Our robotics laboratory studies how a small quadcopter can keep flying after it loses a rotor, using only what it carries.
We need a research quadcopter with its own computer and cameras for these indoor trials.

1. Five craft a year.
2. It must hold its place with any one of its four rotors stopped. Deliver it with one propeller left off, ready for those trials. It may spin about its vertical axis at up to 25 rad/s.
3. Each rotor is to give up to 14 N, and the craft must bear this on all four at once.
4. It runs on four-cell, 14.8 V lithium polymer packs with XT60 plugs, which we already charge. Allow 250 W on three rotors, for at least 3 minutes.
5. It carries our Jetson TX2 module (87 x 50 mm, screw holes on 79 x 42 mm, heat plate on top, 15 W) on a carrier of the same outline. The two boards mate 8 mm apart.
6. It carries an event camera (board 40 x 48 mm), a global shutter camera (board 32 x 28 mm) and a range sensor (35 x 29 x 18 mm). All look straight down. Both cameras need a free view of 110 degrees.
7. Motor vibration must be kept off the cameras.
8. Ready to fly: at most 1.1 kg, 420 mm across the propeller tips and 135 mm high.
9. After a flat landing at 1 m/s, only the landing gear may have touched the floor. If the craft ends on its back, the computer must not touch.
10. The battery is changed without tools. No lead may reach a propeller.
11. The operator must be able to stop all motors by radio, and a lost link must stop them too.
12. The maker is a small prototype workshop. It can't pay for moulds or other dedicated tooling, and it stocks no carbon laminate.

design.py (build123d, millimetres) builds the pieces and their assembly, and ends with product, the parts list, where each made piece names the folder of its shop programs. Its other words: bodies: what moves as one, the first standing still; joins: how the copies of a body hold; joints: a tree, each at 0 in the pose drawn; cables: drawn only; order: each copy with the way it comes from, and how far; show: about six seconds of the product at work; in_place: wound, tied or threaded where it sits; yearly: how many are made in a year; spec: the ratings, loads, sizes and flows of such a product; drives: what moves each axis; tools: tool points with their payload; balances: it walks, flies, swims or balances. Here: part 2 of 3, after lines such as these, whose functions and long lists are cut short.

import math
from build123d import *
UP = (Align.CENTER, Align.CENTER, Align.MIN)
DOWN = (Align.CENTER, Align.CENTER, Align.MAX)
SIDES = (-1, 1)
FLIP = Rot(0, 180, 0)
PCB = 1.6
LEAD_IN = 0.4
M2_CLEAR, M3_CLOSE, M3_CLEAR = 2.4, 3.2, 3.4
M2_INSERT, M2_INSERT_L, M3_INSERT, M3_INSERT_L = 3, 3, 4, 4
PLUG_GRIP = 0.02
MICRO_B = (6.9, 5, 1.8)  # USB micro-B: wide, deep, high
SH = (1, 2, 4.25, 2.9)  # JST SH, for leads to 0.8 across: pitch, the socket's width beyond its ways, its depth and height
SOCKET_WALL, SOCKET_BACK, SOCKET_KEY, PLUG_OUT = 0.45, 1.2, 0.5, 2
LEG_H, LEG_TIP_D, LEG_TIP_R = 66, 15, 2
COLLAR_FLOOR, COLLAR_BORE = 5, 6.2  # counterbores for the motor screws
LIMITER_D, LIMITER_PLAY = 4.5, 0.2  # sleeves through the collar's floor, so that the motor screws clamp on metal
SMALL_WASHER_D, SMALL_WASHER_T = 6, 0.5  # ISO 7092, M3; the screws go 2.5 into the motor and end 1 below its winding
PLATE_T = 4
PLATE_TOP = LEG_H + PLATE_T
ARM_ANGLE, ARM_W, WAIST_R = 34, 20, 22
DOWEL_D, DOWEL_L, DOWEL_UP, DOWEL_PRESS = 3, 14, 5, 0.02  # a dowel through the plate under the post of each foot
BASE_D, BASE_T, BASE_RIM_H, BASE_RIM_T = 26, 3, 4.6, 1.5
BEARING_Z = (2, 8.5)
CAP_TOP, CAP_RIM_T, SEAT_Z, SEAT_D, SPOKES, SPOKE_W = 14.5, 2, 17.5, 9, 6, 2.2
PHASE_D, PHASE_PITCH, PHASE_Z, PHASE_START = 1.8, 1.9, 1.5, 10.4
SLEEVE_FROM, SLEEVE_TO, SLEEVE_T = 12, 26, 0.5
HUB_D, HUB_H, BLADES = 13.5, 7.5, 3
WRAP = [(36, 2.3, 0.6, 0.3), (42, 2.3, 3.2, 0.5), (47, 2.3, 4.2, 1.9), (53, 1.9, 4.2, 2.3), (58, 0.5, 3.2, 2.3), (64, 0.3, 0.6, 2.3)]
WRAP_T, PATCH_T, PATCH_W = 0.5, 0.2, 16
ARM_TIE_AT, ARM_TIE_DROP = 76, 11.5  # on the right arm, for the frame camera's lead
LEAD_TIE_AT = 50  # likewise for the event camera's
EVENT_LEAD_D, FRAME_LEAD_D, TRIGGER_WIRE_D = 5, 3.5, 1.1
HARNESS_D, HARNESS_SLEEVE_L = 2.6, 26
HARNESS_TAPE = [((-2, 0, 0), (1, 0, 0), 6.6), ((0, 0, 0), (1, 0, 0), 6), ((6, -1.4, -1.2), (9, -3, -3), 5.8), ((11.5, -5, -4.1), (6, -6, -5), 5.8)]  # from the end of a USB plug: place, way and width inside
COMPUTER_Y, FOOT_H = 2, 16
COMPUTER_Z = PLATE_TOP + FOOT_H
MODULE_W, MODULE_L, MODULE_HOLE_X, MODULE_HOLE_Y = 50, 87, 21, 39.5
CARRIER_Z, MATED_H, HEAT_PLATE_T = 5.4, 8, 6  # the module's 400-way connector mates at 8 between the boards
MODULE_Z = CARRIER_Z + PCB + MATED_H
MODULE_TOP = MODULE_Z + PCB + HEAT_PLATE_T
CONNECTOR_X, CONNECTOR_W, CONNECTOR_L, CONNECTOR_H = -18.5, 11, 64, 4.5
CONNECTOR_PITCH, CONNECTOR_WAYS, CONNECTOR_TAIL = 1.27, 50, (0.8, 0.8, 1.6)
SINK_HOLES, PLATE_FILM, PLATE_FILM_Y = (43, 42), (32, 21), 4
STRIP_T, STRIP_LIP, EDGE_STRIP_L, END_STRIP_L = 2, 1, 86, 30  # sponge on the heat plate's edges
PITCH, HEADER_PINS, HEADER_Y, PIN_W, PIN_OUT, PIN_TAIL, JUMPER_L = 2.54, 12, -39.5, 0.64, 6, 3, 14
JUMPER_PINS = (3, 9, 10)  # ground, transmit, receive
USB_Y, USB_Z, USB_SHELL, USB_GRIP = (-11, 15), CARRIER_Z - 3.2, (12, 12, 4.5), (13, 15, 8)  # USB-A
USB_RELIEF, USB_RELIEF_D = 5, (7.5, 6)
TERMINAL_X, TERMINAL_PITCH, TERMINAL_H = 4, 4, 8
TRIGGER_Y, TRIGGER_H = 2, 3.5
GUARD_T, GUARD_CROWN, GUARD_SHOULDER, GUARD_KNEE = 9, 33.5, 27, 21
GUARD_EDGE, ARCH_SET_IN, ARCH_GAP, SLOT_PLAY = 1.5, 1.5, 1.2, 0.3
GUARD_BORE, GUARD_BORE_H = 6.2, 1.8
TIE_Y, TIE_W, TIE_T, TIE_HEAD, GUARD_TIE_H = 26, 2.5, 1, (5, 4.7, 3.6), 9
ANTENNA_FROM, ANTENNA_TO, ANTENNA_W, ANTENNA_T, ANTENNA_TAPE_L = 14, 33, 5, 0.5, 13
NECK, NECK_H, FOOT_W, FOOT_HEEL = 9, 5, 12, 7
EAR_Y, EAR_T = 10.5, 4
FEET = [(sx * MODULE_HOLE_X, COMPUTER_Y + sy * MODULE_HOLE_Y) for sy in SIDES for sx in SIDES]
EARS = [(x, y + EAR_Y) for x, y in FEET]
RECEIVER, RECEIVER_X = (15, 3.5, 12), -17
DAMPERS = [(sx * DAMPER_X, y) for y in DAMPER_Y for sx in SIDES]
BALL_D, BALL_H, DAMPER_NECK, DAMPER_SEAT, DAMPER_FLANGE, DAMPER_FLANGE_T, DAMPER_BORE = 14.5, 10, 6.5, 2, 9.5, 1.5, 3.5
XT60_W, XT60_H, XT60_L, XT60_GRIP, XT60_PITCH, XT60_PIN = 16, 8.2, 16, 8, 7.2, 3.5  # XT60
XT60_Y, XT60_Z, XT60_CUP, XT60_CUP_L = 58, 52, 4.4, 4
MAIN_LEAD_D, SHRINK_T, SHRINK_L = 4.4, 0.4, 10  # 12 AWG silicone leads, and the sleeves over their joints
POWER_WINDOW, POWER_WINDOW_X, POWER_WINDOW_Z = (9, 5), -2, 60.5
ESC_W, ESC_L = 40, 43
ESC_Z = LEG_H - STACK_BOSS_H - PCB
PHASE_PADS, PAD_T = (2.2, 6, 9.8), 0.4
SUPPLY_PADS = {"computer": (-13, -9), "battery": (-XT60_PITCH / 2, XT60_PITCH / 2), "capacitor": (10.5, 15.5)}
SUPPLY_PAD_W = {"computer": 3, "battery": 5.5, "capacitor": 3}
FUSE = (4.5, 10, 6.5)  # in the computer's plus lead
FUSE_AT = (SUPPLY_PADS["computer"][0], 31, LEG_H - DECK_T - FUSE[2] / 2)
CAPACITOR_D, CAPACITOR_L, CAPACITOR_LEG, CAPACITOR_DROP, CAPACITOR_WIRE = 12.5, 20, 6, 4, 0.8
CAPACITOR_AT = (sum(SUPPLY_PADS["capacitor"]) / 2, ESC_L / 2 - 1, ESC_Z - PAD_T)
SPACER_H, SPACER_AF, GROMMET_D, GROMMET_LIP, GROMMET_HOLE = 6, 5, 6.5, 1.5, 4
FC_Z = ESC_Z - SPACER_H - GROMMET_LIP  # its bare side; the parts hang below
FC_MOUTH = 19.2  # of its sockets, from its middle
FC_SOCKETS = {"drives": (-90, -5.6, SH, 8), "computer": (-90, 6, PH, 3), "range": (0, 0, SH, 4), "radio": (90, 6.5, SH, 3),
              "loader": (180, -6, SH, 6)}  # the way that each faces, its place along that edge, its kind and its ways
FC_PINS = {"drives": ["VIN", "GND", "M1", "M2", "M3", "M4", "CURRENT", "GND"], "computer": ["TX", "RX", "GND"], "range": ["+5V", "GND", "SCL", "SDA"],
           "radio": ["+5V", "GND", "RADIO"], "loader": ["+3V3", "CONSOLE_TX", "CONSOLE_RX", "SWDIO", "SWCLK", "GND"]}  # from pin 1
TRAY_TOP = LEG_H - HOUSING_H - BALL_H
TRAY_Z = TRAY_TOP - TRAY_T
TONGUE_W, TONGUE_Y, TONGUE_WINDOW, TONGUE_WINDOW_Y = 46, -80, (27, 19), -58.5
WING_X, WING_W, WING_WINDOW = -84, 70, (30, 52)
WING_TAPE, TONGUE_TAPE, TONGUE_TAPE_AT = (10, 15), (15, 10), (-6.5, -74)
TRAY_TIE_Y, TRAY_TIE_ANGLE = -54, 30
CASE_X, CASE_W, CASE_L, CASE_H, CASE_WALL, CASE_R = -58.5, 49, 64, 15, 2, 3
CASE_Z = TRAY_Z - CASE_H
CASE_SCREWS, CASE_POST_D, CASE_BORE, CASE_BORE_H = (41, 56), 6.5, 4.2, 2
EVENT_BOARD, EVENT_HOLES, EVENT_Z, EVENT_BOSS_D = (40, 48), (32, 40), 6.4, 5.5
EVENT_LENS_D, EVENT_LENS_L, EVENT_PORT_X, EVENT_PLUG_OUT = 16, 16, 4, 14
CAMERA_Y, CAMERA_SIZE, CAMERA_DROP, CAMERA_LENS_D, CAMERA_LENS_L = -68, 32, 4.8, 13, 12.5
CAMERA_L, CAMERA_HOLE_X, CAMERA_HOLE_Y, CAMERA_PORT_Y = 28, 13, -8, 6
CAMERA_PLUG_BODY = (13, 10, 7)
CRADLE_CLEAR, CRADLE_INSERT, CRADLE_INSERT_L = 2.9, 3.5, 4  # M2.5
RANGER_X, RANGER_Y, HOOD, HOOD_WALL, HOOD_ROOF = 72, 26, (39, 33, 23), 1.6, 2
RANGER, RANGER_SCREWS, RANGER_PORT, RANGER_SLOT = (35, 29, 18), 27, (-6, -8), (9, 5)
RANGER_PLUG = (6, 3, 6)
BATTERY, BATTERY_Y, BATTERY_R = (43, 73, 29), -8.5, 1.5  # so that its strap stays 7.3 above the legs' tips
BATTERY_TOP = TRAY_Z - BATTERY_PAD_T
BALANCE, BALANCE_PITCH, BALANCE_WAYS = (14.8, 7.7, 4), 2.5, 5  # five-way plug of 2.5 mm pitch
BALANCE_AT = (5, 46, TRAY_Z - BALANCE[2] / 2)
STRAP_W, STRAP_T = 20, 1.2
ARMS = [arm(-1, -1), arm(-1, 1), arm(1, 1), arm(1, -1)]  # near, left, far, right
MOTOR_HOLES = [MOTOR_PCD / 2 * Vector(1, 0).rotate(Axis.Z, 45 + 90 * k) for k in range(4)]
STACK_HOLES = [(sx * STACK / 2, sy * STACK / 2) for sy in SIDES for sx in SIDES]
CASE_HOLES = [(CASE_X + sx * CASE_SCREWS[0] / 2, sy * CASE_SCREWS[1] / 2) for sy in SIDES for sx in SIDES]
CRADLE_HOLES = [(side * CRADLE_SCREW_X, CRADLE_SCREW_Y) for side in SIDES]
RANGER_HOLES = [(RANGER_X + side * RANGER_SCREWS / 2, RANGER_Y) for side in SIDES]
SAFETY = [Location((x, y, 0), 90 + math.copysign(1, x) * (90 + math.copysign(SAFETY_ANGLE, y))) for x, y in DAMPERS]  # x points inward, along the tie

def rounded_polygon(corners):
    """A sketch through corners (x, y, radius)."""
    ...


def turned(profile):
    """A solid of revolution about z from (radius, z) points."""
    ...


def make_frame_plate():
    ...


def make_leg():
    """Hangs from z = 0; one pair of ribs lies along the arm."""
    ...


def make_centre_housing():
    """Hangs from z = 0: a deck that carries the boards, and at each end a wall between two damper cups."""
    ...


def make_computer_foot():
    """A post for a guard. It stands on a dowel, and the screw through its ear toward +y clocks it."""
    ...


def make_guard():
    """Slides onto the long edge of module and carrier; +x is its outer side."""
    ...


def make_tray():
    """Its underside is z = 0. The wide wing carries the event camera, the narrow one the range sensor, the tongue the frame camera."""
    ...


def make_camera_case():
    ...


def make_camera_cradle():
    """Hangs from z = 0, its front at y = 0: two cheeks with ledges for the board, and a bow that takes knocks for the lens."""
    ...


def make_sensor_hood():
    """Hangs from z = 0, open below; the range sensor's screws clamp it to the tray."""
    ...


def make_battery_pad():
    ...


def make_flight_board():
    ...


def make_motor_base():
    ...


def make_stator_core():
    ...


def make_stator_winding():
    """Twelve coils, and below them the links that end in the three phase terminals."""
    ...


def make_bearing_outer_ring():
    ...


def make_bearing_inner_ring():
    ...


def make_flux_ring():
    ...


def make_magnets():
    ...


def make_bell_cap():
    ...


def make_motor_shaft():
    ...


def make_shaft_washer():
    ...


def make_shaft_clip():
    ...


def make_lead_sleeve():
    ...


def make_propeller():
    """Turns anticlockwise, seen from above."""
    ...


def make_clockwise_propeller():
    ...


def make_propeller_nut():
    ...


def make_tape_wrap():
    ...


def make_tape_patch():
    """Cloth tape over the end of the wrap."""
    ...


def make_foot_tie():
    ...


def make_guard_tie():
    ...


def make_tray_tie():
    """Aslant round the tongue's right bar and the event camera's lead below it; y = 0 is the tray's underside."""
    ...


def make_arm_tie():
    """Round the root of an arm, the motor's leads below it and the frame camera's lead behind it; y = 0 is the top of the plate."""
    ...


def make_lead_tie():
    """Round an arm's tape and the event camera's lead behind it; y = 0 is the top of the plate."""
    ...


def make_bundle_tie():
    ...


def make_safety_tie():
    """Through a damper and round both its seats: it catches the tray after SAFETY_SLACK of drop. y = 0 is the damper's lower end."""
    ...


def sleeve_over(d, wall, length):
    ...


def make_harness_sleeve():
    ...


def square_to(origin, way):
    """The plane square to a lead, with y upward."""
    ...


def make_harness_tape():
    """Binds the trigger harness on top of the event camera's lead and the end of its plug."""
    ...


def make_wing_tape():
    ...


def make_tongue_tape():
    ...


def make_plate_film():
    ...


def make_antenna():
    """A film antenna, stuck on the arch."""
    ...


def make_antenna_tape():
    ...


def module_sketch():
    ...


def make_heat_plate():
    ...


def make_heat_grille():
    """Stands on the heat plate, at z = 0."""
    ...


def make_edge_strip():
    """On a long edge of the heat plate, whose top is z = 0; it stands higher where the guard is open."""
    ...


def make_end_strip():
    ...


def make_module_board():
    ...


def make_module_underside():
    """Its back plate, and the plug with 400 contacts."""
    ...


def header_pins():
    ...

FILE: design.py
def make_carrier_board():
    with BuildPart() as board:
        with BuildSketch(Plane.XY.offset(CARRIER_Z)):
            add(module_sketch())
            with Locations(*header_pins()):
                Rectangle(PIN_W, PIN_W, mode=Mode.SUBTRACT)
        extrude(amount=PCB)
    return board.part


def make_carrier_connectors():
    """The module's socket above; below, the header's bar, the supply terminal and the trigger socket."""
    with BuildPart() as connectors:
        with Locations((CONNECTOR_X, 0, CARRIER_Z + PCB)):
            Box(CONNECTOR_W, CONNECTOR_L, CONNECTOR_H, align=UP)
            with Locations((0, 0, 1.5)):
                Box(CONNECTOR_W - 3, CONNECTOR_L - 3, CONNECTOR_H, align=UP, mode=Mode.SUBTRACT)
            with Locations((-CONNECTOR_W / 2, 0, CONNECTOR_TAIL[2])), GridLocations(0, CONNECTOR_PITCH, 1, CONNECTOR_WAYS):
                Box(0.6, 0.6, CONNECTOR_H, align=UP, mode=Mode.SUBTRACT)  # a groove over each tail
        with BuildSketch(Plane.XY.offset(CARRIER_Z)):
            with Locations((0, HEADER_Y)):
                Rectangle(HEADER_PINS * PITCH, 2 * PITCH)
            with Locations(*header_pins()):
                Rectangle(PIN_W, PIN_W, mode=Mode.SUBTRACT)
        extrude(amount=-PITCH)
        with Locations((TERMINAL_X, MODULE_L / 2 - 4, CARRIER_Z)):
            Box(2 * TERMINAL_PITCH + 1, 8, TERMINAL_H, align=DOWN)
        with Locations((MODULE_W / 2 - 3, TRIGGER_Y, CARRIER_Z)):
            Box(6, 8, TRIGGER_H, align=DOWN)
    return connectors.part


def make_carrier_pins():
    """The header's pins, and the solder tails beside the module's socket."""
    with BuildPart() as pins:
        with BuildSketch(Plane.XY.offset(CARRIER_Z + PIN_TAIL)):
            with Locations(*header_pins()):
                Rectangle(PIN_W, PIN_W)
        extrude(amount=-PIN_TAIL - PITCH - PIN_OUT)
        with Locations((CONNECTOR_X - CONNECTOR_W / 2, 0, CARRIER_Z + PCB)), GridLocations(0, CONNECTOR_PITCH, 1, CONNECTOR_WAYS):
            Box(*CONNECTOR_TAIL, align=(Align.MAX, Align.CENTER, Align.MIN))
    return pins.part


def make_usb_sockets():
    deep, wide, high = USB_SHELL
    with BuildPart() as sockets:
        with Locations(*[(MODULE_W / 2, y, USB_Z) for y in USB_Y]):
            Box(deep + 2, wide + 1.2, 2 * (CARRIER_Z - USB_Z), align=(Align.MAX, Align.CENTER, Align.CENTER))
            Box(deep, wide - PLUG_GRIP, high - PLUG_GRIP, align=(Align.MAX, Align.CENTER, Align.CENTER), mode=Mode.SUBTRACT)
    return sockets.part


def make_usb_plug():
    with BuildPart() as plug:
        Box(*USB_GRIP, align=(Align.MIN, Align.CENTER, Align.CENTER))
        fillet(plug.edges().filter_by(Axis.X), 2)
        Box(*USB_SHELL, align=(Align.MAX, Align.CENTER, Align.CENTER))
        with Locations(Plane.YZ.offset(USB_GRIP[0])):
            Cone(USB_RELIEF_D[0] / 2, USB_RELIEF_D[1] / 2, USB_RELIEF, align=UP)
    return plug.part


def make_jumper_plug():
    with BuildPart() as plug:
        Box(PITCH - 0.04, PITCH - 0.04, JUMPER_L, align=DOWN)
        Box(PIN_W - PLUG_GRIP, PIN_W - PLUG_GRIP, PIN_OUT + 1, align=DOWN, mode=Mode.SUBTRACT)
    return plug.part


def make_receiver():
    with BuildPart() as receiver:
        Box(*RECEIVER, align=(Align.CENTER, Align.MAX, Align.MIN))
        fillet(receiver.edges().filter_by(Axis.Y), 0.8)
    return receiver.part


# ---------------------------------------------------------------- Signal sockets and plugs

def keyed_section(name, inset):
    """Across the socket of that name, inside a wall; the two cut corners let its plug in one way up only."""
    _, _, (pitch, margin, _, high), ways = FC_SOCKETS[name]
    w, h = (ways * pitch + margin) / 2 - inset, high / 2 - inset
    return Plane.YZ * rounded_polygon([(-w, SOCKET_KEY - h, 0), (SOCKET_KEY - w, -h, 0), (w - SOCKET_KEY, -h, 0), (w, SOCKET_KEY - h, 0), (w, h, 0), (-w, h, 0)])


def signal_socket(name):
    """The middle of its mouth is the origin, and faces +x; it hangs under its board."""
    _, _, (pitch, margin, deep, high), ways = FC_SOCKETS[name]
    with BuildPart() as socket:
        Box(deep, ways * pitch + margin, high, align=(Align.MAX, Align.CENTER, Align.CENTER))
        extrude(keyed_section(name, SOCKET_WALL), amount=deep - SOCKET_BACK, dir=(-1, 0, 0), mode=Mode.SUBTRACT)
    return socket.part


def signal_plug(name):
    _, _, (pitch, margin, deep, high), ways = FC_SOCKETS[name]
    with BuildPart() as plug:
        extrude(keyed_section(name, SOCKET_WALL - PLUG_GRIP / 2), amount=deep - SOCKET_BACK, dir=(-1, 0, 0))
        chamfer(plug.edges().group_by(Axis.X)[0], LEAD_IN / 2)
        Box(PLUG_OUT, ways * pitch + margin, high - SOCKET_WALL, align=(Align.MIN, Align.CENTER, Align.CENTER))
    return plug.part


def make_drive_socket():
    return signal_socket("drives")


def make_drive_plug():
    return signal_plug("drives")


def make_serial_socket():
    return signal_socket("computer")


def make_serial_plug():
    return signal_plug("computer")


def make_range_socket():
    return signal_socket("range")


def make_range_plug():
    return signal_plug("range")


def make_radio_socket():
    return signal_socket("radio")


def make_radio_plug():
    return signal_plug("radio")


def make_loader_socket():
    """Pixhawk Debug Mini port: six ways, so that the programmer's plug is too wide for the 5 V sockets."""
    return signal_socket("loader")


def fc_mouth(name):
    facing, along, kind, _ = FC_SOCKETS[name]
    return Rot(0, 0, facing) * Pos(FC_MOUTH, along, FC_Z - PCB - kind[3] / 2)


ESC_MOUTH = Location((FC_SOCKETS["drives"][1], -ESC_L / 2, -SH[3] / 2), -90)


# ---------------------------------------------------------------- Power

def make_speed_controller():
    with BuildPart() as esc:
        with BuildSketch():
            RectangleRounded(ESC_W, ESC_L, 2)
            with Locations(*STACK_HOLES):
                Circle(M3_CLOSE / 2, mode=Mode.SUBTRACT)
        extrude(amount=PCB)
        with GridLocations(20.5, 0, 2, 1), GridLocations(4, 3.8, 2, 6):
            Box(3.3, 3.3, 1, align=DOWN)  # 24 transistors
        with Locations((0, 0, PCB)), GridLocations(9, 18, 2, 2):
            Box(5, 5, 0.9, align=UP)  # a controller for each motor
        add(ESC_MOUTH * make_drive_socket())
    return esc.part


def make_solder_pads():
    with BuildPart() as pads:
        with Locations(*[(sx * (ESC_W / 2 - 2), sy * y) for sx in SIDES for sy in SIDES for y in PHASE_PADS]):
            Box(4, 3, PAD_T, align=DOWN)
        for name, pair in SUPPLY_PADS.items():
            with Locations(*[(x, ESC_L / 2 - 1.5) for x in pair]):
                Box(SUPPLY_PAD_W[name], 3, PAD_T, align=DOWN)
    return pads.part


def make_capacitor():
    """Lies along y; its legs reach up and forward to the origin's pads."""
    left, right = SUPPLY_PADS["capacitor"]
    with BuildPart() as capacitor:
        with Locations(Plane(origin=(0, CAPACITOR_LEG, CAPACITOR_WIRE / 2 - CAPACITOR_DROP), z_dir=(0, 1, 0))):
            Cylinder(CAPACITOR_D / 2, CAPACITOR_L, align=UP)
        fillet(capacitor.edges().filter_by(GeomType.CIRCLE), 0.8)
        with GridLocations(right - left, 0, 2, 1):
            Box(CAPACITOR_WIRE, CAPACITOR_WIRE, CAPACITOR_DROP, align=DOWN)
            with Locations((0, 0, -CAPACITOR_DROP)):
                Box(CAPACITOR_WIRE, CAPACITOR_LEG, CAPACITOR_WIRE, align=(Align.CENTER, Align.MIN, Align.MIN))
    return capacitor.part


def xt60_section(inset):
    """As on every XT60, plus is on the square side (+x) and minus on the chamfered side."""
    w, h = XT60_W / 2 - inset, XT60_H / 2 - inset
    return rounded_polygon([(2 - w, -h, 0), (w, -h, 0), (w, h, 0), (2 - w, h, 0), (-w, h - 2, 0), (-w, 2 - h, 0)])


def make_xt60_socket():
    with BuildPart() as socket:
        extrude(Plane.XZ * xt60_section(0), amount=XT60_L, dir=(0, 1, 0))
        extrude(Plane.XZ.offset(-XT60_L) * xt60_section(0.9), amount=XT60_GRIP, dir=(0, -1, 0), mode=Mode.SUBTRACT)
        with Locations(Plane.XZ.offset(XT60_GRIP - XT60_L)), GridLocations(XT60_PITCH, 0, 2, 1):
            Cylinder(XT60_PIN / 2, XT60_GRIP - 1, align=DOWN)
        with Locations(Plane.XZ), GridLocations(XT60_PITCH, 0, 2, 1):
            Cylinder(XT60_CUP / 2, XT60_CUP_L, align=UP)  # solder cups
    return socket.part


def make_cup_sleeve():
    """Shrunk over a solder cup and the end of its lead."""
    return sleeve_over(XT60_CUP + 0.05, SHRINK_T, SHRINK_L)


def make_computer_fuse():
    """Its body is insulated all over, and a lead leaves each end."""
    with BuildPart() as fuse:
        Box(*FUSE)
        fillet(fuse.edges().filter_by(Axis.Y), 1)
    return fuse.part


def make_xt60_plug():
    with BuildPart() as plug:
        extrude(Plane.XZ * xt60_section(0), amount=XT60_GRIP, dir=(0, 1, 0))
        extrude(Plane.XZ * xt60_section(0.9), amount=XT60_GRIP, dir=(0, -1, 0))
        with Locations(Plane.XZ), GridLocations(XT60_PITCH, 0, 2, 1):
            Cylinder((XT60_PIN - PLUG_GRIP) / 2, XT60_GRIP, align=UP, mode=Mode.SUBTRACT)
    return plug.part


def make_battery():
    with BuildPart() as battery:
        Box(*BATTERY, align=DOWN)
        fillet(battery.edges(), BATTERY_R)
    return battery.part


def make_balance_plug():
    """The charger watches each cell through it; its leads come in at y = 0."""
    with BuildPart() as plug:
        Box(*BALANCE, align=(Align.CENTER, Align.MIN, Align.CENTER))
        with Locations((0, BALANCE[1])), GridLocations(BALANCE_PITCH, 0, BALANCE_WAYS, 1):
            Box(1, BALANCE[1], 1, mode=Mode.SUBTRACT)
    return plug.part


def make_battery_strap():
    """Round the battery and over the tray; z = 0 is the battery's underside."""
    half, top = BATTERY[0] / 2, TRAY_TOP - BATTERY_TOP + BATTERY[2]
    loop = lambda t: rounded_polygon([(-half - t, -t, BATTERY_R + t), (half + t, -t, BATTERY_R + t), (half + t, top + t, 0.5 + t), (-half - t, top + t, 0.5 + t)])
    with BuildPart() as strap:
        with BuildSketch(Plane.XZ):
            add(loop(STRAP_T))
            add(loop(0), mode=Mode.SUBTRACT)
        extrude(amount=STRAP_W / 2, both=True)
    return strap.part


def make_strap_buckle():
    with BuildPart() as buckle:
        with BuildSketch(Plane.YZ.offset(-BATTERY[0] / 2 - STRAP_T)):
            with Locations((0, 3)):
                RectangleRounded(STRAP_W, 8, 2.5)
                RectangleRounded(STRAP_W - 5, 2, 0.8, mode=Mode.SUBTRACT)
        extrude(amount=-3)
        fillet(buckle.faces().sort_by(Axis.X)[0].outer_wire().edges(), 1)
    return buckle.part


# ---------------------------------------------------------------- Sensors

def camera_lens(diameter, length):
    """An M12 lens in its holder, hanging from z = 0."""
    with BuildPart() as lens:
        Box(16, 16, 3.5, align=DOWN)
        Cylinder(6, length, align=DOWN)  # M12 x 0.5
        Cylinder(7, length / 2, align=DOWN)
        with Locations((0, 0, -length)):
            Cylinder(diameter / 2, length / 3, align=UP)
            chamfer(lens.edges().group_by(Axis.Z)[0], 0.5)
            Cone(diameter / 2 - 1.5, 3, 1, align=UP, mode=Mode.SUBTRACT)
    return lens.part


def make_event_camera_board():
    with BuildPart() as board:
        with BuildSketch():
            RectangleRounded(*EVENT_BOARD, 2)
            with GridLocations(*EVENT_HOLES, 2, 2):
                Circle(M2_CLEAR / 2, mode=Mode.SUBTRACT)
        extrude(amount=PCB)
        with Locations((0, 0, PCB)):
            with GridLocations(0, 17, 1, 2):
                Box(12, 12, 1.2, align=UP)  # logic and USB chips
            with Locations((EVENT_PORT_X, 3 - EVENT_BOARD[1] / 2)):
                Box(8, 6, 3, align=UP)
                with Locations((0, -0.5, 1.5)):
                    Box(*MICRO_B, mode=Mode.SUBTRACT)  # micro-B socket
            with Locations((1.5 - EVENT_BOARD[0] / 2, -6)):
                Box(3, 20, 1, align=UP)  # trigger pins
    return board.part


def make_event_camera_lens():
    return camera_lens(EVENT_LENS_D, EVENT_LENS_L)


def make_event_camera_plug():
    """Micro-B, angled; its mouth is at the origin and its lead leaves toward +x."""
    with BuildPart() as plug:
        with BuildSketch():
            add(rounded_polygon([(5.5, 0, 1), (-5.5, 0, 1), (-5.5, -EVENT_PLUG_OUT - 4, 3), (14, -EVENT_PLUG_OUT - 4, 1), (14, 4 - EVENT_PLUG_OUT, 1), (5.5, 4 - EVENT_PLUG_OUT, 1)]))
        extrude(amount=3.8, both=True)
        fillet(plug.edges().filter_by(Plane.XY), 0.9)
        Box(*[size + PLUG_GRIP for size in MICRO_B], align=(Align.CENTER, Align.MIN, Align.CENTER))
    return plug.part


def make_frame_camera_board():
    with BuildPart() as board:
        with BuildSketch():
            with Locations((0, (CAMERA_L - CAMERA_SIZE) / 2)):
                RectangleRounded(CAMERA_SIZE, CAMERA_L, 1.5)
            with Locations((0, CAMERA_HOLE_Y)), GridLocations(2 * CAMERA_HOLE_X, 0, 2, 1):
                Circle(M2_CLEAR / 2, mode=Mode.SUBTRACT)
        extrude(amount=PCB)
        with Locations((0, 4, PCB)):
            Box(10, 10, 1.2, align=UP)  # USB chip
        with Locations((CAMERA_SIZE / 2 - 3, CAMERA_PORT_Y)):
            Box(6, 8, 3, align=DOWN)
            with Locations((0.5, 0, -1.5)):
                Box(*MICRO_B, rotation=(0, 0, 90), mode=Mode.SUBTRACT)  # micro-B socket
    return board.part


def make_trigger_socket():
    with BuildPart() as socket:
        with Locations((0, -CAMERA_SIZE / 2, PCB)):
            Box(12, 4.5, 2.9, align=(Align.CENTER, Align.MIN, Align.MIN))
    return socket.part


def make_frame_camera_lens():
    return camera_lens(CAMERA_LENS_D, CAMERA_LENS_L)


def make_frame_camera_plug():
    """Micro-B, angled; its mouth is at the origin and its lead leaves toward +y."""
    with BuildPart() as plug:
        with Locations((0, 0, -1)):
            Box(*CAMERA_PLUG_BODY, align=(Align.MIN, Align.CENTER, Align.CENTER))
        fillet(plug.edges(), 1)
        Box(*[size + PLUG_GRIP for size in MICRO_B], rotation=(0, 0, 90), align=(Align.CENTER, Align.MIN, Align.CENTER))
    return plug.part


def make_range_sensor():
    with BuildPart() as sensor:
        Box(*RANGER, align=DOWN)
        fillet(sensor.edges().filter_by(Axis.Z), 4)
        with Locations((0, 0, -RANGER[2])):
            Cone(7, 5, 2, align=UP, mode=Mode.SUBTRACT)  # receiving lens
            with GridLocations(20, 15, 2, 2):
                Cone(3, 2, 2, align=UP, mode=Mode.SUBTRACT)  # infrared lamps
        with GridLocations(RANGER_SCREWS, 0, 2, 1):
            Hole(M2_CLEAR / 2)
        with Locations(RANGER_PORT):
            Box(*RANGER_PLUG, mode=Mode.SUBTRACT)  # its socket
    return sensor.part


def make_range_sensor_plug():
    with BuildPart() as plug:
        Box(*[size + PLUG_GRIP for size in RANGER_PLUG])
        chamfer(plug.edges().group_by(Axis.Z)[0], LEAD_IN)
    return plug.part


# ---------------------------------------------------------------- Small standard parts

def make_damper():
    """z = 0 is the middle of the ball."""
    half, seat, top = BALL_H / 2, BALL_H / 2 + DAMPER_SEAT, BALL_H / 2 + DAMPER_SEAT + DAMPER_FLANGE_T
    with BuildPart() as damper:
        with BuildSketch(Plane.XZ):
            with BuildLine():
                ThreePointArc((DAMPER_FLANGE / 2, -half), (BALL_D / 2, 0), (DAMPER_FLANGE / 2, half))
                ThreePointArc((DAMPER_BORE / 2, 1.5 - half), (BALL_D / 2 - 2, 0), (DAMPER_BORE / 2, half - 1.5))
                for s in SIDES:
                    Polyline((DAMPER_FLANGE / 2, s * half), (DAMPER_NECK / 2, s * half), (DAMPER_NECK / 2, s * seat), (DAMPER_FLANGE / 2, s * seat),
                             (DAMPER_FLANGE / 2, s * (seat + 0.5)), (DAMPER_NECK / 2, s * top), (DAMPER_BORE / 2, s * top), (DAMPER_BORE / 2, s * (half - 1.5)))
            make_face()
        revolve(axis=Axis.Z)
    return damper.part


def make_grommet():
    with BuildPart() as grommet:
        Cylinder(GROMMET_D / 2, PCB + 2 * GROMMET_LIP)
        Cylinder(GROMMET_D, PCB, mode=Mode.SUBTRACT)
        Cylinder(GROMMET_HOLE / 2, PCB)
        Hole(1.5)
    return grommet.part


def make_spacer():
    with BuildPart() as spacer:
        with BuildSketch():
            RegularPolygon(SPACER_AF / 2, 6, major_radius=False)
            Circle(1.5, mode=Mode.SUBTRACT)  # tapped M3
        extrude(amount=-SPACER_H)
    return spacer.part


def make_leg_sleeve():
    return sleeve_over(M3_CLOSE, (LIMITER_D - M3_CLOSE) / 2, COLLAR_FLOOR)


def make_leg_washer():
    return sleeve_over(M3_CLOSE, (SMALL_WASHER_D - M3_CLOSE) / 2, SMALL_WASHER_T)


def make_dowel():
    """ISO 2338."""
    with BuildPart() as dowel:
        Cylinder(DOWEL_D / 2, DOWEL_L, align=UP)
        chamfer(dowel.edges().filter_by(GeomType.CIRCLE), DOWEL_D / 10)
    return dowel.part


def socket_screw(d, length, head_d):
    """ISO 4762."""
    with BuildPart() as screw:
        Cylinder(head_d / 2, d, align=UP)
        Cylinder(d / 2, length, align=DOWN)
        chamfer(screw.edges().group_by(Axis.Z)[-1] + screw.edges().group_by(Axis.Z)[0], d / 10)
        with BuildSketch(Plane.XY.offset(d)):
            RegularPolygon(0.4 * d, 6, major_radius=False)
        extrude(amount=-0.55 * d, mode=Mode.SUBTRACT)
    return screw.part


def button_screw(length):
    """ISO 7380, M3."""
    with BuildPart() as screw:
        add(turned([(0, -length), (1.15, -length), (1.5, 0.35 - length), (1.5, 0), (2.85, 0), (2.85, 0.25), (2.6, 0.7), (2, 1.25), (1.2, 1.65), (0, 1.65)]))
        with BuildSketch(Plane.XY.offset(1.65)):
            RegularPolygon(1, 6, major_radius=False)
        extrude(amount=-1.1, mode=Mode.SUBTRACT)
    return screw.part


def pan_screw(d, length, head_d, head_h):
    """ISO 7045, with a cross recess."""
    with BuildPart() as screw:
        Cylinder(head_d / 2, head_h, align=UP)
        fillet(screw.edges().group_by(Axis.Z)[-1], head_h / 2)
        Cylinder(d / 2, length, align=DOWN)
        chamfer(screw.edges().group_by(Axis.Z)[0], d / 8)
        with Locations((0, 0, head_h)):
            Box(d, d / 4, head_h / 2, align=DOWN, mode=Mode.SUBTRACT)
            Box(d / 4, d, head_h / 2, align=DOWN, mode=Mode.SUBTRACT)
    return screw.part


def insert(d, outside, length):
    with BuildPart() as bush:
        Cylinder(outside / 2, length, align=DOWN)
        Hole(d / 2)
    return bush.part


def make_stack_nut():
    """ISO 10511, M3."""
    with BuildPart() as nut:
        with BuildSketch():
            RegularPolygon(2.75, 6, major_radius=False)
        extrude(amount=2.4)
        Cylinder(2.6, 4, align=UP)  # collar with the nylon ring
        fillet(nut.edges().group_by(Axis.Z)[-1], 0.4)
        Hole(1.5)
    return nut.part


def make_thumb_nut():
    with BuildPart() as nut:
        Cylinder(3.2, 2.2, align=UP)
        Cylinder(2, 4.5, align=UP)
        Hole(1)
    return nut.part


# ---------------------------------------------------------------- Assembly

BLADE_ANGLES = {1: 185, 2: 10, 3: 150}  # left, far, right; the near rotor flies without its propeller
COMPUTER = Pos(0, COMPUTER_Y, COMPUTER_Z)
GUARDS = [COMPUTER * Pos(-MODULE_HOLE_X, 0) * Rot(0, 0, 180), COMPUTER * Pos(MODULE_HOLE_X, 0)]
ARCH_X = [side * (MODULE_HOLE_X - ARCH_SET_IN / 2) for side in SIDES]
EVENT = Pos(CASE_X, 0, CASE_Z + EVENT_Z)
EVENT_PLUG = EVENT * Pos(EVENT_PORT_X, -EVENT_BOARD[1] / 2, PCB + 1.5)
CAMERA = Pos(0, CAMERA_Y, TRAY_Z - CAMERA_DROP)
CAMERA_PLUG = CAMERA * Pos(CAMERA_SIZE / 2, CAMERA_PORT_Y, -1.5)
SENSOR = Pos(RANGER_X, RANGER_Y, TRAY_Z - HOOD_ROOF)
STRAP = Pos(0, BATTERY_Y, BATTERY_TOP - BATTERY[2])
JUMPERS = [COMPUTER * Pos(*header_pins()[k], CARRIER_Z - PITCH) for k in JUMPER_PINS]
RECEIVER_Y = FEET[2][1] - NECK / 2
LEG_SEATS = [place * Pos(hole) * Pos(0, 0, -PLATE_T - COLLAR_FLOOR) for place in ARMS for hole in MOTOR_HOLES]
DRIVE_MOUTHS = [fc_mouth("drives"), Pos(0, 0, ESC_Z) * ESC_MOUTH]

# Where the cameras' leads are held; z of each place runs along the lead
TRAY_TIE = Location(((TONGUE_W + TONGUE_WINDOW[0]) / 4, TRAY_TIE_Y, TRAY_Z), TRAY_TIE_ANGLE) * Rot(90, 0, 0)
ARM_TIE, LEAD_TIE = [ARMS[3] * Plane.YZ.offset(-distance).location for distance in (ARM_TIE_AT, LEAD_TIE_AT)]
BUNDLE_TIE = Plane(origin=(61, -26, 75), x_dir=(-1, 0, -1), z_dir=(-1, 2, 1)).location
HARNESS_SLEEVE = Plane(origin=(26.5, -71.5, 47.5), z_dir=(18, 19, 0.5)).location
USB_ENDS = [COMPUTER * Pos(MODULE_W / 2 + USB_GRIP[0] + USB_RELIEF, y, USB_Z) for y in USB_Y]


def on_seat(k):
    return Location(ARMS[k].position + Vector(0, 0, SEAT_Z), BLADE_ANGLES[k])


if __name__ == "__main__":
    leg, guard, propeller, foot, wrap, patch = make_leg(), make_guard(), make_clockwise_propeller(), make_computer_foot(), make_tape_wrap(), make_tape_patch()
    base, core, winding, sleeve = make_motor_base(), make_stator_core(), make_stator_winding(), make_lead_sleeve()
    outer_ring, inner_ring = make_bearing_outer_ring(), make_bearing_inner_ring()
    cap, flux_ring, magnets, shaft, washer, clip = make_bell_cap(), make_flux_ring(), make_magnets(), make_motor_shaft(), make_shaft_washer(), make_shaft_clip()
    propeller_nut, damper, grommet, spacer, stack_nut = make_propeller_nut(), make_damper(), make_grommet(), make_spacer(), make_stack_nut()

    foot_tie, antenna, antenna_tape, usb_plug, jumper = make_foot_tie(), make_antenna(), make_antenna_tape(), make_usb_plug(), make_jumper_plug()
    leg_sleeve, leg_washer, dowel, safety_tie, cup_sleeve, drive_plug = make_leg_sleeve(), make_leg_washer(), make_dowel(), make_safety_tie(), make_cup_sleeve(), make_drive_plug()
    edge_strip, end_strip = make_edge_strip(), make_end_strip()
    motor_screw, case_screw = socket_screw(3, 12, 5.5), socket_screw(2, 25, 3.8)
    foot_screw, guard_screw = button_screw(12), button_screw(30)
    stack_screw, cradle_screw, board_screw = pan_screw(3, 25, 5.6, 2.4), pan_screw(2.5, 8, 5, 2.1), pan_screw(2.2, 6.5, 4.2, 1.8)
    m3_insert, cradle_insert, m2_insert = insert(3, M3_INSERT, M3_INSERT_L), insert(2.5, CRADLE_INSERT, CRADLE_INSERT_L), insert(2, M2_INSERT, M2_INSERT_L)
    assembly = Compound(children=[
        Pos(0, 0, LEG_H) * make_frame_plate(),  # Frame plate-1
        *[ARMS[k] * Pos(0, 0, -PLATE_T) * leg for k in (0, 1, 3)],  # Leg
        ARMS[2] * Pos(0, 0, -PLATE_T) * leg,  # White leg-1
        *[place * leg_sleeve for place in LEG_SEATS],  # Leg sleeve
        *[place * FLIP * leg_washer for place in LEG_SEATS],  # Leg washer
        *[place * Pos(0, 0, -SMALL_WASHER_T) * FLIP * motor_screw for place in LEG_SEATS],  # Motor screw
        *[place * base for place in ARMS],  # Motor base
        *[place * core for place in ARMS],  # Stator core
        *[place * winding for place in ARMS],  # Stator winding
        *[place * sleeve for place in ARMS],  # Lead sleeve
        *[place * Pos(0, 0, z) * outer_ring for place in ARMS for z in BEARING_Z],  # Bearing outer ring
        *[place * Pos(0, 0, z) * inner_ring for place in ARMS for z in BEARING_Z],  # Bearing inner ring
        *[place * cap for place in ARMS],  # Bell cap
        *[place * flux_ring for place in ARMS],  # Flux ring
        *[place * magnets for place in ARMS],  # Magnets
        *[place * shaft for place in ARMS],  # Motor shaft
        *[place * washer for place in ARMS],  # Shaft washer
        *[place * clip for place in ARMS],  # Shaft clip
        *[on_seat(k) * propeller for k in (1, 3)],  # Clockwise propeller
        on_seat(2) * make_propeller(),  # Propeller-1
        *[on_seat(k) * Pos(0, 0, HUB_H) * propeller_nut for k in BLADE_ANGLES],  # Propeller nut
        *[place * wrap for place in ARMS],  # Tape wrap
        *[place * patch for place in ARMS],  # Tape patch
        ARM_TIE * make_arm_tie(),  # Arm tie-1
        LEAD_TIE * make_lead_tie(),  # Lead tie-1
        BUNDLE_TIE * make_bundle_tie(),  # Bundle tie-1
        HARNESS_SLEEVE * make_harness_sleeve(),  # Harness sleeve-1
        USB_ENDS[0] * make_harness_tape(),  # Harness tape-1
        Pos(0, 0, LEG_H) * make_centre_housing(),  # Centre housing-1
        *[Pos(x, y, LEG_H) * m3_insert for x, y in EARS],  # Housing insert
        *[Pos(x, y, PLATE_TOP + DOWEL_UP - DOWEL_L) * dowel for x, y in FEET],  # Dowel
        *[Pos(x, y, PLATE_TOP) * foot for x, y in FEET],  # Computer foot
        *[Pos(x, y, COMPUTER_Z) * m3_insert for x, y in FEET],  # Foot insert
        *[Pos(x, y, PLATE_TOP + EAR_T) * foot_screw for x, y in EARS],  # Foot screw
        *[Location((x, y, COMPUTER_Z - NECK_H / 2), turn) * foot_tie for (x, y), turn in zip(FEET, (90, 180, 0, 270))],  # Foot tie
        *[Pos(x, y, PLATE_TOP) * stack_screw for x, y in STACK_HOLES],  # Stack screw
        Pos(0, 0, ESC_Z) * make_speed_controller(),  # Speed controller-1
        Pos(0, 0, ESC_Z) * make_solder_pads(),  # Solder pads-1
        Pos(CAPACITOR_AT) * make_capacitor(),  # Capacitor-1
        *[Pos(x, y, ESC_Z) * spacer for x, y in STACK_HOLES],  # Spacer
        Pos(0, 0, FC_Z) * FLIP * make_flight_board(),  # Flight board-1
        fc_mouth("drives") * make_drive_socket(),  # Drive socket-1
        *[place * drive_plug for place in DRIVE_MOUTHS],  # Drive plug
        fc_mouth("computer") * make_serial_socket(),  # Serial socket-1
        fc_mouth("computer") * make_serial_plug(),  # Serial plug-1
        fc_mouth("range") * make_range_socket(),  # Range socket-1
        fc_mouth("range") * make_range_plug(),  # Range plug-1
        fc_mouth("radio") * make_radio_socket(),  # Radio socket-1
        fc_mouth("radio") * make_radio_plug(),  # Radio plug-1
        fc_mouth("loader") * make_loader_socket(),  # Loader socket-1
        *[Pos(x, y, FC_Z - PCB / 2) * grommet for x, y in STACK_HOLES],  # Grommet
        *[Pos(x, y, FC_Z - PCB - GROMMET_LIP) * FLIP * stack_nut for x, y in STACK_HOLES],  # Stack nut
        Pos(0, XT60_Y, XT60_Z) * make_xt60_socket(),  # Battery socket-1
        *[Pos(side * XT60_PITCH / 2, XT60_Y, XT60_Z) * Rot(90, 0, 0) * cup_sleeve for side in SIDES],  # Cup sleeve
        Pos(FUSE_AT) * make_computer_fuse(),  # Computer fuse-1
        Pos(0, XT60_Y + XT60_L, XT60_Z) * make_xt60_plug(),  # Battery plug-1
        Pos(RECEIVER_X, RECEIVER_Y, PLATE_TOP) * make_receiver(),  # Receiver-1
        *[place * guard for place in GUARDS],  # Guard
        *[Pos(x, y, COMPUTER_Z + GUARD_SHOULDER - GUARD_BORE_H) * guard_screw for x, y in FEET],  # Guard screw
        COMPUTER * make_heat_plate(),  # Heat plate-1
        COMPUTER * Pos(0, PLATE_FILM_Y, MODULE_TOP) * make_plate_film(),  # Plate film-1
        COMPUTER * Pos(0, 0, MODULE_TOP) * make_heat_grille(),  # Heat grille-1
        *[COMPUTER * Pos(side * MODULE_W / 2, 0, MODULE_TOP) * Rot(0, 0, 90 - 90 * side) * edge_strip for side in SIDES],  # Edge strip
        *[COMPUTER * Pos(0, side * MODULE_L / 2, MODULE_TOP + STRIP_LIP) * Rot(0, 0, 90 * side) * end_strip for side in SIDES],  # End strip
        COMPUTER * make_module_board(),  # Module board-1
        COMPUTER * make_module_underside(),  # Module underside-1
        COMPUTER * make_carrier_board(),  # Carrier board-1
        COMPUTER * make_carrier_connectors(),  # Carrier connectors-1
        COMPUTER * make_carrier_pins(),  # Carrier pins-1
        COMPUTER * make_usb_sockets(),  # USB sockets-1
        *[COMPUTER * Pos(MODULE_W / 2, y, USB_Z) * usb_plug for y in USB_Y],  # USB plug
        *[place * jumper for place in JUMPERS],  # Jumper plug
        *[COMPUTER * Pos(x, 0) * antenna for x in ARCH_X],  # Antenna
        *[COMPUTER * Pos(x - (GUARD_T - ARCH_SET_IN) / 2, 0) * antenna_tape for x in ARCH_X],  # Antenna tape
        COMPUTER * Pos(ARCH_X[1] - PATCH_T, TIE_Y, MODULE_TOP + ARCH_GAP + GUARD_TIE_H / 2) * Rot(90, 0, 0) * make_guard_tie(),  # Guard tie-1
        *[Pos(x, y, TRAY_TOP + BALL_H / 2) * damper for x, y in DAMPERS],  # Damper
        Pos(0, 0, TRAY_Z) * make_tray(),  # Tray-1
        *[place * Pos(0, 0, TRAY_TOP - DAMPER_SEAT - DAMPER_FLANGE_T) * Rot(90, 0, 0) * safety_tie for place in SAFETY],  # Safety tie
        TRAY_TIE * make_tray_tie(),  # Tray tie-1
        Pos(WING_X + WING_TAPE[0] / 2, WING_TAPE[1] / 2, TRAY_TOP) * make_wing_tape(),  # Wing tape-1
        Pos(*TONGUE_TAPE_AT, TRAY_TOP) * make_tongue_tape(),  # Tongue tape-1
        *[Pos(x, y, TRAY_Z) * FLIP * m2_insert for x, y in CASE_HOLES + RANGER_HOLES],  # Tray insert
        Pos(CASE_X, 0, CASE_Z) * make_camera_case(),  # Camera case-1
        *[Pos(x, y, CASE_Z + CASE_BORE_H) * FLIP * case_screw for x, y in CASE_HOLES],  # Case screw
        Pos(*CASE_HOLES[1], TRAY_TOP) * make_thumb_nut(),  # Thumb nut-1
        EVENT * make_event_camera_board(),  # Event camera board-1
        EVENT * make_event_camera_lens(),  # Event camera lens-1
        EVENT_PLUG * make_event_camera_plug(),  # Event camera plug-1
        *[EVENT * Pos(sx * EVENT_HOLES[0] / 2, sy * EVENT_HOLES[1] / 2, PCB) * board_screw for sy in SIDES for sx in SIDES],  # Board screw
        Pos(0, TONGUE_Y, TRAY_Z) * make_camera_cradle(),  # Camera cradle-1
        *[Pos(x, y, TRAY_Z) * cradle_insert for x, y in CRADLE_HOLES],  # Cradle insert
        *[Pos(x, y, TRAY_TOP) * cradle_screw for x, y in CRADLE_HOLES],  # Cradle screw
        CAMERA * make_frame_camera_board(),  # Frame camera board-1
        CAMERA * make_frame_camera_lens(),  # Frame camera lens-1
        CAMERA * make_trigger_socket(),  # Trigger socket-1
        CAMERA_PLUG * make_frame_camera_plug(),  # Frame camera plug-1
        *[CAMERA * Pos(side * CAMERA_HOLE_X, CAMERA_HOLE_Y, PCB) * board_screw for side in SIDES],  # Board screw
        Pos(RANGER_X, RANGER_Y, TRAY_Z) * make_sensor_hood(),  # Sensor hood-1
        SENSOR * make_range_sensor(),  # Range sensor-1
        SENSOR * Pos(RANGER_PORT) * make_range_sensor_plug(),  # Range sensor plug-1
        *[Pos(x, y, TRAY_Z - HOOD_ROOF - RANGER[2]) * FLIP * case_screw for x, y in RANGER_HOLES],  # Case screw
        Pos(0, BATTERY_Y, BATTERY_TOP) * make_battery_pad(),  # Battery pad-1
        Pos(0, BATTERY_Y, BATTERY_TOP) * make_battery(),  # Battery-1
        Pos(BALANCE_AT) * make_balance_plug(),  # Balance plug-1
        STRAP * make_battery_strap(),  # Battery strap-1
        STRAP * make_strap_buckle(),  # Strap buckle-1
    ])


# ---------------------------------------------------------------- Wiring

def lead(d, finish, points, start, end):
    """A cable through points, which leaves along start and arrives along end."""
    points = [Vector(p) for p in points]
    ways = [Vector(start), *[(b - a).normalized() + (c - b).normalized() for a, b, c in zip(points, points[1:], points[2:])], Vector(end)]
    return {"d": d, "finish": finish, "through": [["frame", [round(v, 2) for v in p], [round(v, 3) for v in w.normalized()]] for p, w in zip(points, ways)]}


def at(place, *offset):
    return (place * Pos(*offset)).position


def round_the_arm(distance, s):
    """The place s along a way from the middle of the arm's top, round its edge, to its underside."""
    flat, radius = ARM_W / 2 - 0.3, PLATE_T / 2 + 1.1
    turn = min(max((s - flat) / radius, 0), math.pi)
    return -distance, min(s, flat) + radius * math.sin(turn) - max(s - flat - math.pi * radius, 0), radius * math.cos(turn) - PLATE_T / 2


def phase_lead(place, k):
    """Lead k of a motor: out of the sleeve, round the arm under the tape, and below it to its pad."""
    sx, sy = (math.copysign(1, v) for v in tuple(place.position)[:2])
    across = (k - 1) * PHASE_PITCH
    pad_y = PHASE_PADS[2 - k if sx * sy > 0 else k]
    pad_z = ESC_Z - PAD_T - PHASE_D / 2
    wound = [(WRAP[0][0] + 3.5 * n, 3.6 + 2.75 * n) for n in range(9)]
    points = [at(place, -PHASE_START, across, PHASE_Z), at(place, -SLEEVE_FROM - 4, across, PHASE_Z), at(place, 1 - SLEEVE_TO, across, PHASE_Z), at(place, -SLEEVE_TO - 1, across, PHASE_Z),
              *[at(place, *round_the_arm(distance, s + across * 1.2)) for distance, s in wound],
              at(place, -76, -sx * sy * 3 - across, -PLATE_T - 2.8),
              (sx * (ESC_W / 2 + 6 + 0.5 * (PHASE_PADS[2] - pad_y)), sy * (pad_y + 5), pad_z - 0.8), (sx * (ESC_W / 2 - 1.5), sy * pad_y, pad_z)]
    return lead(PHASE_D, "#2fd0a8 rubber", points, at(place, -1, 0, 0) - place.position, (-sx, 0, 0))


def plug_end(mouth, across):
    return at(mouth, PLUG_OUT, across, 0)


def supply_pad(name, k, d):
    return SUPPLY_PADS[name][k], ESC_L / 2 - 1, ESC_Z - PAD_T - d / 2


def cores(count):
    """The places of a lead's cores across a socket, in pitches."""
    return [k - (count - 1) / 2 for k in range(count)]


def pin_places(name):
    """The places of a flight board socket's pins across its mouth, from pin 1. It hangs face down, so pin 1 lies toward the mouth's +y."""
    _, _, (pitch, *_), ways = FC_SOCKETS[name]
    return [-pitch * x for x in cores(ways)]


def pin_end(name, signal):
    return plug_end(fc_mouth(name), pin_places(name)[FC_PINS[name].index(signal)])


def through(tie, x, y, way):
    """Two points of a lead that passes a tie at x, y, along way."""
    return [at(tie, *(Vector(x, y) + side * 2.5 * Vector(way).normalized())) for side in SIDES]


def harness_wire(points, k):
    """The points of wire k of three that lie together along points."""
    points, side, wire = [Vector(p) for p in points], Vector(1, 0, 0), []
    for before, point, after in zip([points[0], *points], points, [*points[1:], points[-1]]):
        way = (after - before).normalized()
        side = (side - way * side.dot(way)).normalized()
        wire.append(point + side.rotate(Axis((0, 0, 0), way), 120 * k) * 0.6 * TRIGGER_WIRE_D)
    return wire


def shifted(points, by):
    return [Vector(p) + Vector(by) for p in points]


def battery_lead(k, side):
    """The two leave the pack one above the other, and twist to lie side by side at the plug."""
    points = [(-5, BATTERY_END, 17 + 5 * k), (side * XT60_PITCH / 2 - 4, 50, 17.5 + 5 * k), *shifted(PLUG_LOOP, (side * XT60_PITCH / 2, 0, 0))]
    return lead(MAIN_LEAD_D, POLES[k], points, (0, 1, 0), (0, -1, 0))


POLES = ["#c8281e rubber", "#3a3c42 rubber"]
CORES = ["#c8281e plastic", "black plastic", "white plastic", "#e0c020 plastic"]
TAPED = [(USB_ENDS[0] * square_to(origin, way).location, d) for origin, way, d in HARNESS_TAPE[::-1]]
BATTERY_END = BATTERY_Y + BATTERY[1] / 2
PLUG_LOOP = [(0, 89.5, 24), (0, 96.8, 34.4), (0, 93.5, 46.6), (0, XT60_Y + XT60_L + XT60_GRIP, XT60_Z)]  # the battery's leads are 105 long; 130 would reach a propeller
EVENT_WAY = [at(EVENT_PLUG, 14, -EVENT_PLUG_OUT, 0), (-31, -41.5, 33.5), (-26.5, -45, 34), (-16.5, -48.5, 35), (0, -49, 35.5), (13, -49, 35.8),
             *through(TRAY_TIE, 6.5, -EVENT_LEAD_D / 2, (1, 0, 1)), (42, -55.5, 35.5), (60, -59, 36), (73.5, -55.5, 41), (79, -47.5, 50.5), (76.5, -42, 60),
             *through(LEAD_TIE, 17.3, -2, (0, 3, -4)), *through(BUNDLE_TIE, 0, 0, (0, 0, 1)), *[place.position for place, _ in TAPED[:-1]]]
FRAME_WAY = [at(CAMERA_PLUG, CAMERA_PLUG_BODY[0] - 3.5, CAMERA_PLUG_BODY[1] / 2, -2.5), (27.5, -48, 30), (34, -39, 31.5), (43.5, -33, 38.5), (48.5, -29.5, 51.5),
             *through(ARM_TIE, 11.9, -5.5, (0, 5, -3)), (41, -19, 73), (44, -11, 76.5), (55, 4, 79.5), (53, 13.5, 84.5), USB_ENDS[1].position]
TRIGGER_WAY = [at(CAMERA, -2, -CAMERA_SIZE / 2, PCB + 1.5), (-1, -88, 37.5), (3, -90.5, 42), (12, -85, 46.5), *[at(HARNESS_SLEEVE, 0, 0, z) for z in (-2, 2, HARNESS_SLEEVE_L - 2, HARNESS_SLEEVE_L + 2)],
               (54.5, -40, 52), (58, -31.5, 60), (60.5, -33, 71.5), *through(BUNDLE_TIE, 0, (EVENT_LEAD_D + HARNESS_D) / 2, (0, 0, 1)), (58, -19.5, 84),
               *[at(place, 0, (d + HARNESS_D) / 2 - 0.2, 0) for place, d in TAPED], (37, -8, 93.8), (33, -2.5, 93.2), (29.5, 2.5, 90.5), at(COMPUTER, MODULE_W / 2, TRIGGER_Y, CARRIER_Z - TRIGGER_H / 2)]
COMPUTER_LOOP = [(-1.3, 77.5, 64.4), (0.4, 81.5, 74), (2, 77.5, 83.5)]  # 65 from housing to carrier; 80 would reach a propeller
FUSE_ENDS = [Vector(FUSE_AT) + Vector(0, side * FUSE[1] / 2, -0.5) for side in SIDES]

# Rails: VBAT 14.8 V (16.8 V full) from the 1500 mAh 120 C pack (180 A), through the XT60 (the isolator) and 12 AWG leads straight to the speed controller:
#   13 A in hover, 16 A after a failure, 160 A with all four motors at their peak. The XT60 bears 60 A without a break and 180 A for seconds;
#   the flight board reads the current, allows the peak for 2 s (the leads warm by 25 C) and holds the mean to 60 A.
#   As on all such craft this rail has no fuse, whose blowing would drop it, and the pack no protection board: it is charged off the craft
#   by a balancing charger, and the flight board reads VBAT and warns at 14 V.
#   Speed controller, 4 x 45 A on VBAT, with 1000 uF across it: three green leads to each motor, 40 A at most; sensorless, no brakes, no encoders.
#   Computer: VBAT, 1 A, from the controller's pads through a 3 A fuse to the carrier's terminal. USB 5 V, 0.5 A each: event camera and frame camera.
#   Flight board: VBAT and four throttle signals by the flat cable; behind a resettable 0.5 A fuse its converter gives 5 V, 1 A (receiver, range sensor), its regulator 3.3 V, 0.2 A.
#   Signals: serial link to the computer's header (two white leads, one black), the frame camera's trigger harness, a coaxial lead to each antenna.
#   At the flight board: receiver and range sensor red on pin 1 (5 V), black on pin 2 (ground), then their signals; the computer's receive on TX, its transmit on RX, black on ground.
#   Both USB leads are tied to the right arm, and the harness to the thicker one, so that none can reach a propeller; their slack for the dampers hangs below the plate.
#   Stop: there is no button; the radio's disarm switch, or a lost command, makes the flight board cut all four drives.
cables = [
    *[phase_lead(place, k) for place in ARMS for k in range(3)],
    *[battery_lead(k, side) for k, side in enumerate((1, -1))],
    *[lead(1.3, CORES[0 if x == max(cores(BALANCE_WAYS)) else 1], shifted([(1.4 * x, BATTERY_END - BALANCE_AT[1], -4), (BALANCE_PITCH * x, 0, 0)], BALANCE_AT), (0, 1, 0), (0, 1, 0))
      for x in cores(BALANCE_WAYS)],
    *[lead(MAIN_LEAD_D, POLES[k], [*[(side * XT60_PITCH / 2, XT60_Y - back, XT60_Z) for back in (XT60_CUP_L, SHRINK_L)], supply_pad("battery", 1 - k, MAIN_LEAD_D)], (0, -1, 0), (0, -1, 0))
      for k, side in enumerate((1, -1))],
    lead(3, POLES[0], [supply_pad("computer", 0, 3), FUSE_ENDS[0]], (0, 1, 0), (0, 1, 0)),
    *[lead(3, "black rubber", [*start, *shifted([(POWER_WINDOW_X, y, POWER_WINDOW_Z) for y in (54.5, 68)], (2 * side, 0, 0)), *shifted(COMPUTER_LOOP, (2 * side, 0, 0)),
                               at(COMPUTER, TERMINAL_X + side * TERMINAL_PITCH / 2, MODULE_L / 2, CARRIER_Z - TERMINAL_H / 2)], (0, 1, 0), (0, -1, 0))
      for start, side in zip(([FUSE_ENDS[1]], [supply_pad("computer", 1, 3), (-8.7, 35, 60.3)]), SIDES)],
    *[lead(0.8, "#b02a50 plastic", [plug_end(DRIVE_MOUTHS[1], x), (FC_SOCKETS["drives"][1] + x, -27.5, 55.3), plug_end(DRIVE_MOUTHS[0], x)], (0, -1, 0), (0, 1, 0)) for x in cores(8)],
    *[lead(1.3, "white plastic", [at(JUMPERS[1 + k], 0, 0, -JUMPER_L), *shifted([(9, -40.2, 71.7), (8.3, -44.6, 70.2)], (2.4 * k, -0.1 * k, 0)), *shifted([(3, -50, 69.5), (-4.5, -50, 70)], (0.3 * k, -1.5 * k, -0.9 * k)),
                                  *shifted([(-9, -44, 71.3)], (-0.9 * k, -0.4 * k, 1.1 * k)), *shifted([(-9, -35, 72), (-4, -29.5, 70)], (1.5 * k, 0.7 * k, 1.2 * k)), *shifted([(1.5, -30, 62.5), (5, -28.5, 53.5)], (2 * k, 0, 0.5 * k)),
                                  pin_end("computer", signal)], (0, 0, -1), (0, 1, 0)) for k, signal in enumerate(("RX", "TX"))],
    lead(1.3, "black plastic", [at(JUMPERS[0], 0, 0, -JUMPER_L), (-5, -38.1, 71.7), (-1.7, -36.2, 70.7), (2.5, -32.5, 71.3), (4, -27.5, 68), (4, -26.5, 54.5), pin_end("computer", "GND")], (0, 0, -1), (0, 1, 0)),
    *[lead(0.8, CORES[k], [*shifted([(RECEIVER_X + RECEIVER[0] / 2, RECEIVER_Y - 2, 77), (-4, 33.5, 75)], (0, 0, -x)), *shifted([(-0.5, 30, 67), (0, 29.5, 60.5), (-0.5, 28, 53), (-5, 25, 51)], (-0.5 * x, 0.9 * x, 0)),
                           plug_end(fc_mouth("radio"), x)], (1, 0, 0), (0, -1, 0)) for k, x in enumerate(pin_places("radio"))],
    lead(1.2, "white plastic", [(RECEIVER_X - 5, RECEIVER_Y - RECEIVER[1], 71.5), (-17, 29.5, 71.5), (-7, 28, 74), (-1, 27, 78)], (0.3, -1, 0), (1, 0, 1)),  # the receiver's aerial
    *[lead(0.8, CORES[k], [*shifted([at(SENSOR, *RANGER_PORT, RANGER_PLUG[2] / 2), (62, 15, 47)], (-x, 0, 0)), *shifted([(47, 5, 49.5), (31, 0.5, 50.8)], (-0.3 * x, x, 0)), plug_end(fc_mouth("range"), x)], (0, 0, 1), (-1, 0, 0))
      for k, x in enumerate(pin_places("range"))],
    *[lead(0.8, "black plastic", [at(COMPUTER, x, ANTENNA_TO - 1, GUARD_SHOULDER + 2), at(COMPUTER, 0.65 * x, 39.5, MODULE_TOP + 4.8), at(COMPUTER, 0.5 * x, MODULE_L / 2 + 4, MODULE_TOP + 0.4), at(COMPUTER, 0.43 * x, MODULE_L / 2 + 3.5, MODULE_TOP - 5.1),
                                  at(COMPUTER, 0.4 * x, MODULE_L / 2, MODULE_Z + PCB / 2)], (-x / MODULE_HOLE_X, 1, 0), (0, -1, -0.3)) for x in ARCH_X],
    lead(EVENT_LEAD_D, "black rubber", EVENT_WAY, (1, 0, 0), (-1, 0, 0)),
    lead(FRAME_LEAD_D, "black rubber", FRAME_WAY, (0, 1, 0), (-1, 0, 0)),
    *[lead(TRIGGER_WIRE_D, "black plastic", harness_wire(TRIGGER_WAY, k), (0, -1, 0), (-1, 0, 0)) for k in range(3)],
]


# ---------------------------------------------------------------- Product

def copies(name, *numbers):
    return [f"{name}-{n}" for n in numbers]


def made(folder, material, finish):
    return {"folder": folder, "material": material, "finish": finish}


def bought(name, material, finish, grams, **more):
    return {"bought": name, "material": material, "finish": finish, "grams": grams, **more}


def thread(male, d, pitch, x, y, z0, z1):
    return {"male": male, "d": d, "pitch": pitch, "from": [x, y, z0], "to": [x, y, z1]}


def put(names, way, travel):
    return {"put": names, "from": way, "travel": travel}


MOTOR = "brushless outrunner motor 2306, 2400 KV, 16.8 V, 40 A, shaft M5"
MODULE = "computer module Jetson TX2, 5.5 to 19.6 V, 15 W"
CARRIER = "carrier for the computer module, 87 x 50"
ESC = "four-channel speed controller, 4 x 45 A, 25 V, 30.5 mm holes"
EVENT_CAMERA = "event camera 346 x 260, USB 5 V, with 110 degree M12 lens"
FRAME_CAMERA = "global shutter camera, USB 5 V, with 110 degree M12 lens"
RED, FOUR, ABOVE, BELOW = "#f0281c plastic", (1, 2, 3, 4), [0, 0, 1], [0, 0, -1]
ROTORS = ["near rotor", "left rotor", "far rotor", "right rotor"]
PROPELLERS = {1: "Clockwise propeller-1", 2: "Propeller-1", 3: "Clockwise propeller-2"}
SENSES = [1, -1, 1, -1]
SIGNALS = ["Drive", "Serial", "Range", "Radio"]
LEGS = ["Leg-1", "Leg-2", "White leg-1", "Leg-3"]


def turning(n):
    return [f"{name}-{n}" for name in ("Bell cap", "Flux ring", "Magnets", "Motor shaft", "Shaft washer", "Shaft clip")] + copies("Bearing inner ring", 2 * n - 1, 2 * n)


def standing(n):
    return [f"{name}-{n}" for name in ("Motor base", "Stator core", "Stator winding", "Lead sleeve")] + copies("Bearing outer ring", 2 * n - 1, 2 * n)


product = {
    "name": "Research quadcopter with onboard vision",
    "yearly": 5,
    "pieces": {
        "Frame plate": made("frame_plate", "aluminium 7075-T6", "black anodised"),
        "Leg": made("leg", "PETG", "#33363f plastic"),
        "White leg": made("leg", "PETG", "#f2f0e4 plastic"),
        "Centre housing": made("centre_housing", "PETG", "#1c1c1e plastic"),
        "Computer foot": made("computer_foot", "PETG", "#33363f plastic"),
        "Guard": made("guard", "ABS", RED),
        "Heat grille": made("heat_grille", "ABS", "#1c1c1e plastic"),
        "Tray": made("tray", "PETG", "#dc1418 plastic"),
        "Camera case": made("camera_case", "PETG", "#f2f0e4 plastic"),
        "Camera cradle": made("camera_cradle", "PETG", "#f0ec96 plastic"),
        "Sensor hood": made("sensor_hood", "PETG", "#f2f0e4 plastic"),
        "Battery pad": made("battery_pad", "rubber EPDM", "black rubber"),
        "Flight board": made("flight_board", "FR4", "#16305a plastic"),
        "Motor base": bought(MOTOR, "aluminium 7075", "black anodised", 4.2, threads=[thread(False, 3, 0.5, hole.X, hole.Y, 0, BASE_T) for hole in MOTOR_HOLES]),
        "Stator core": bought(MOTOR, "silicon steel", "#4a5a4c paint", 7),
        "Stator winding": bought(MOTOR, "copper", "copper", 5.5),
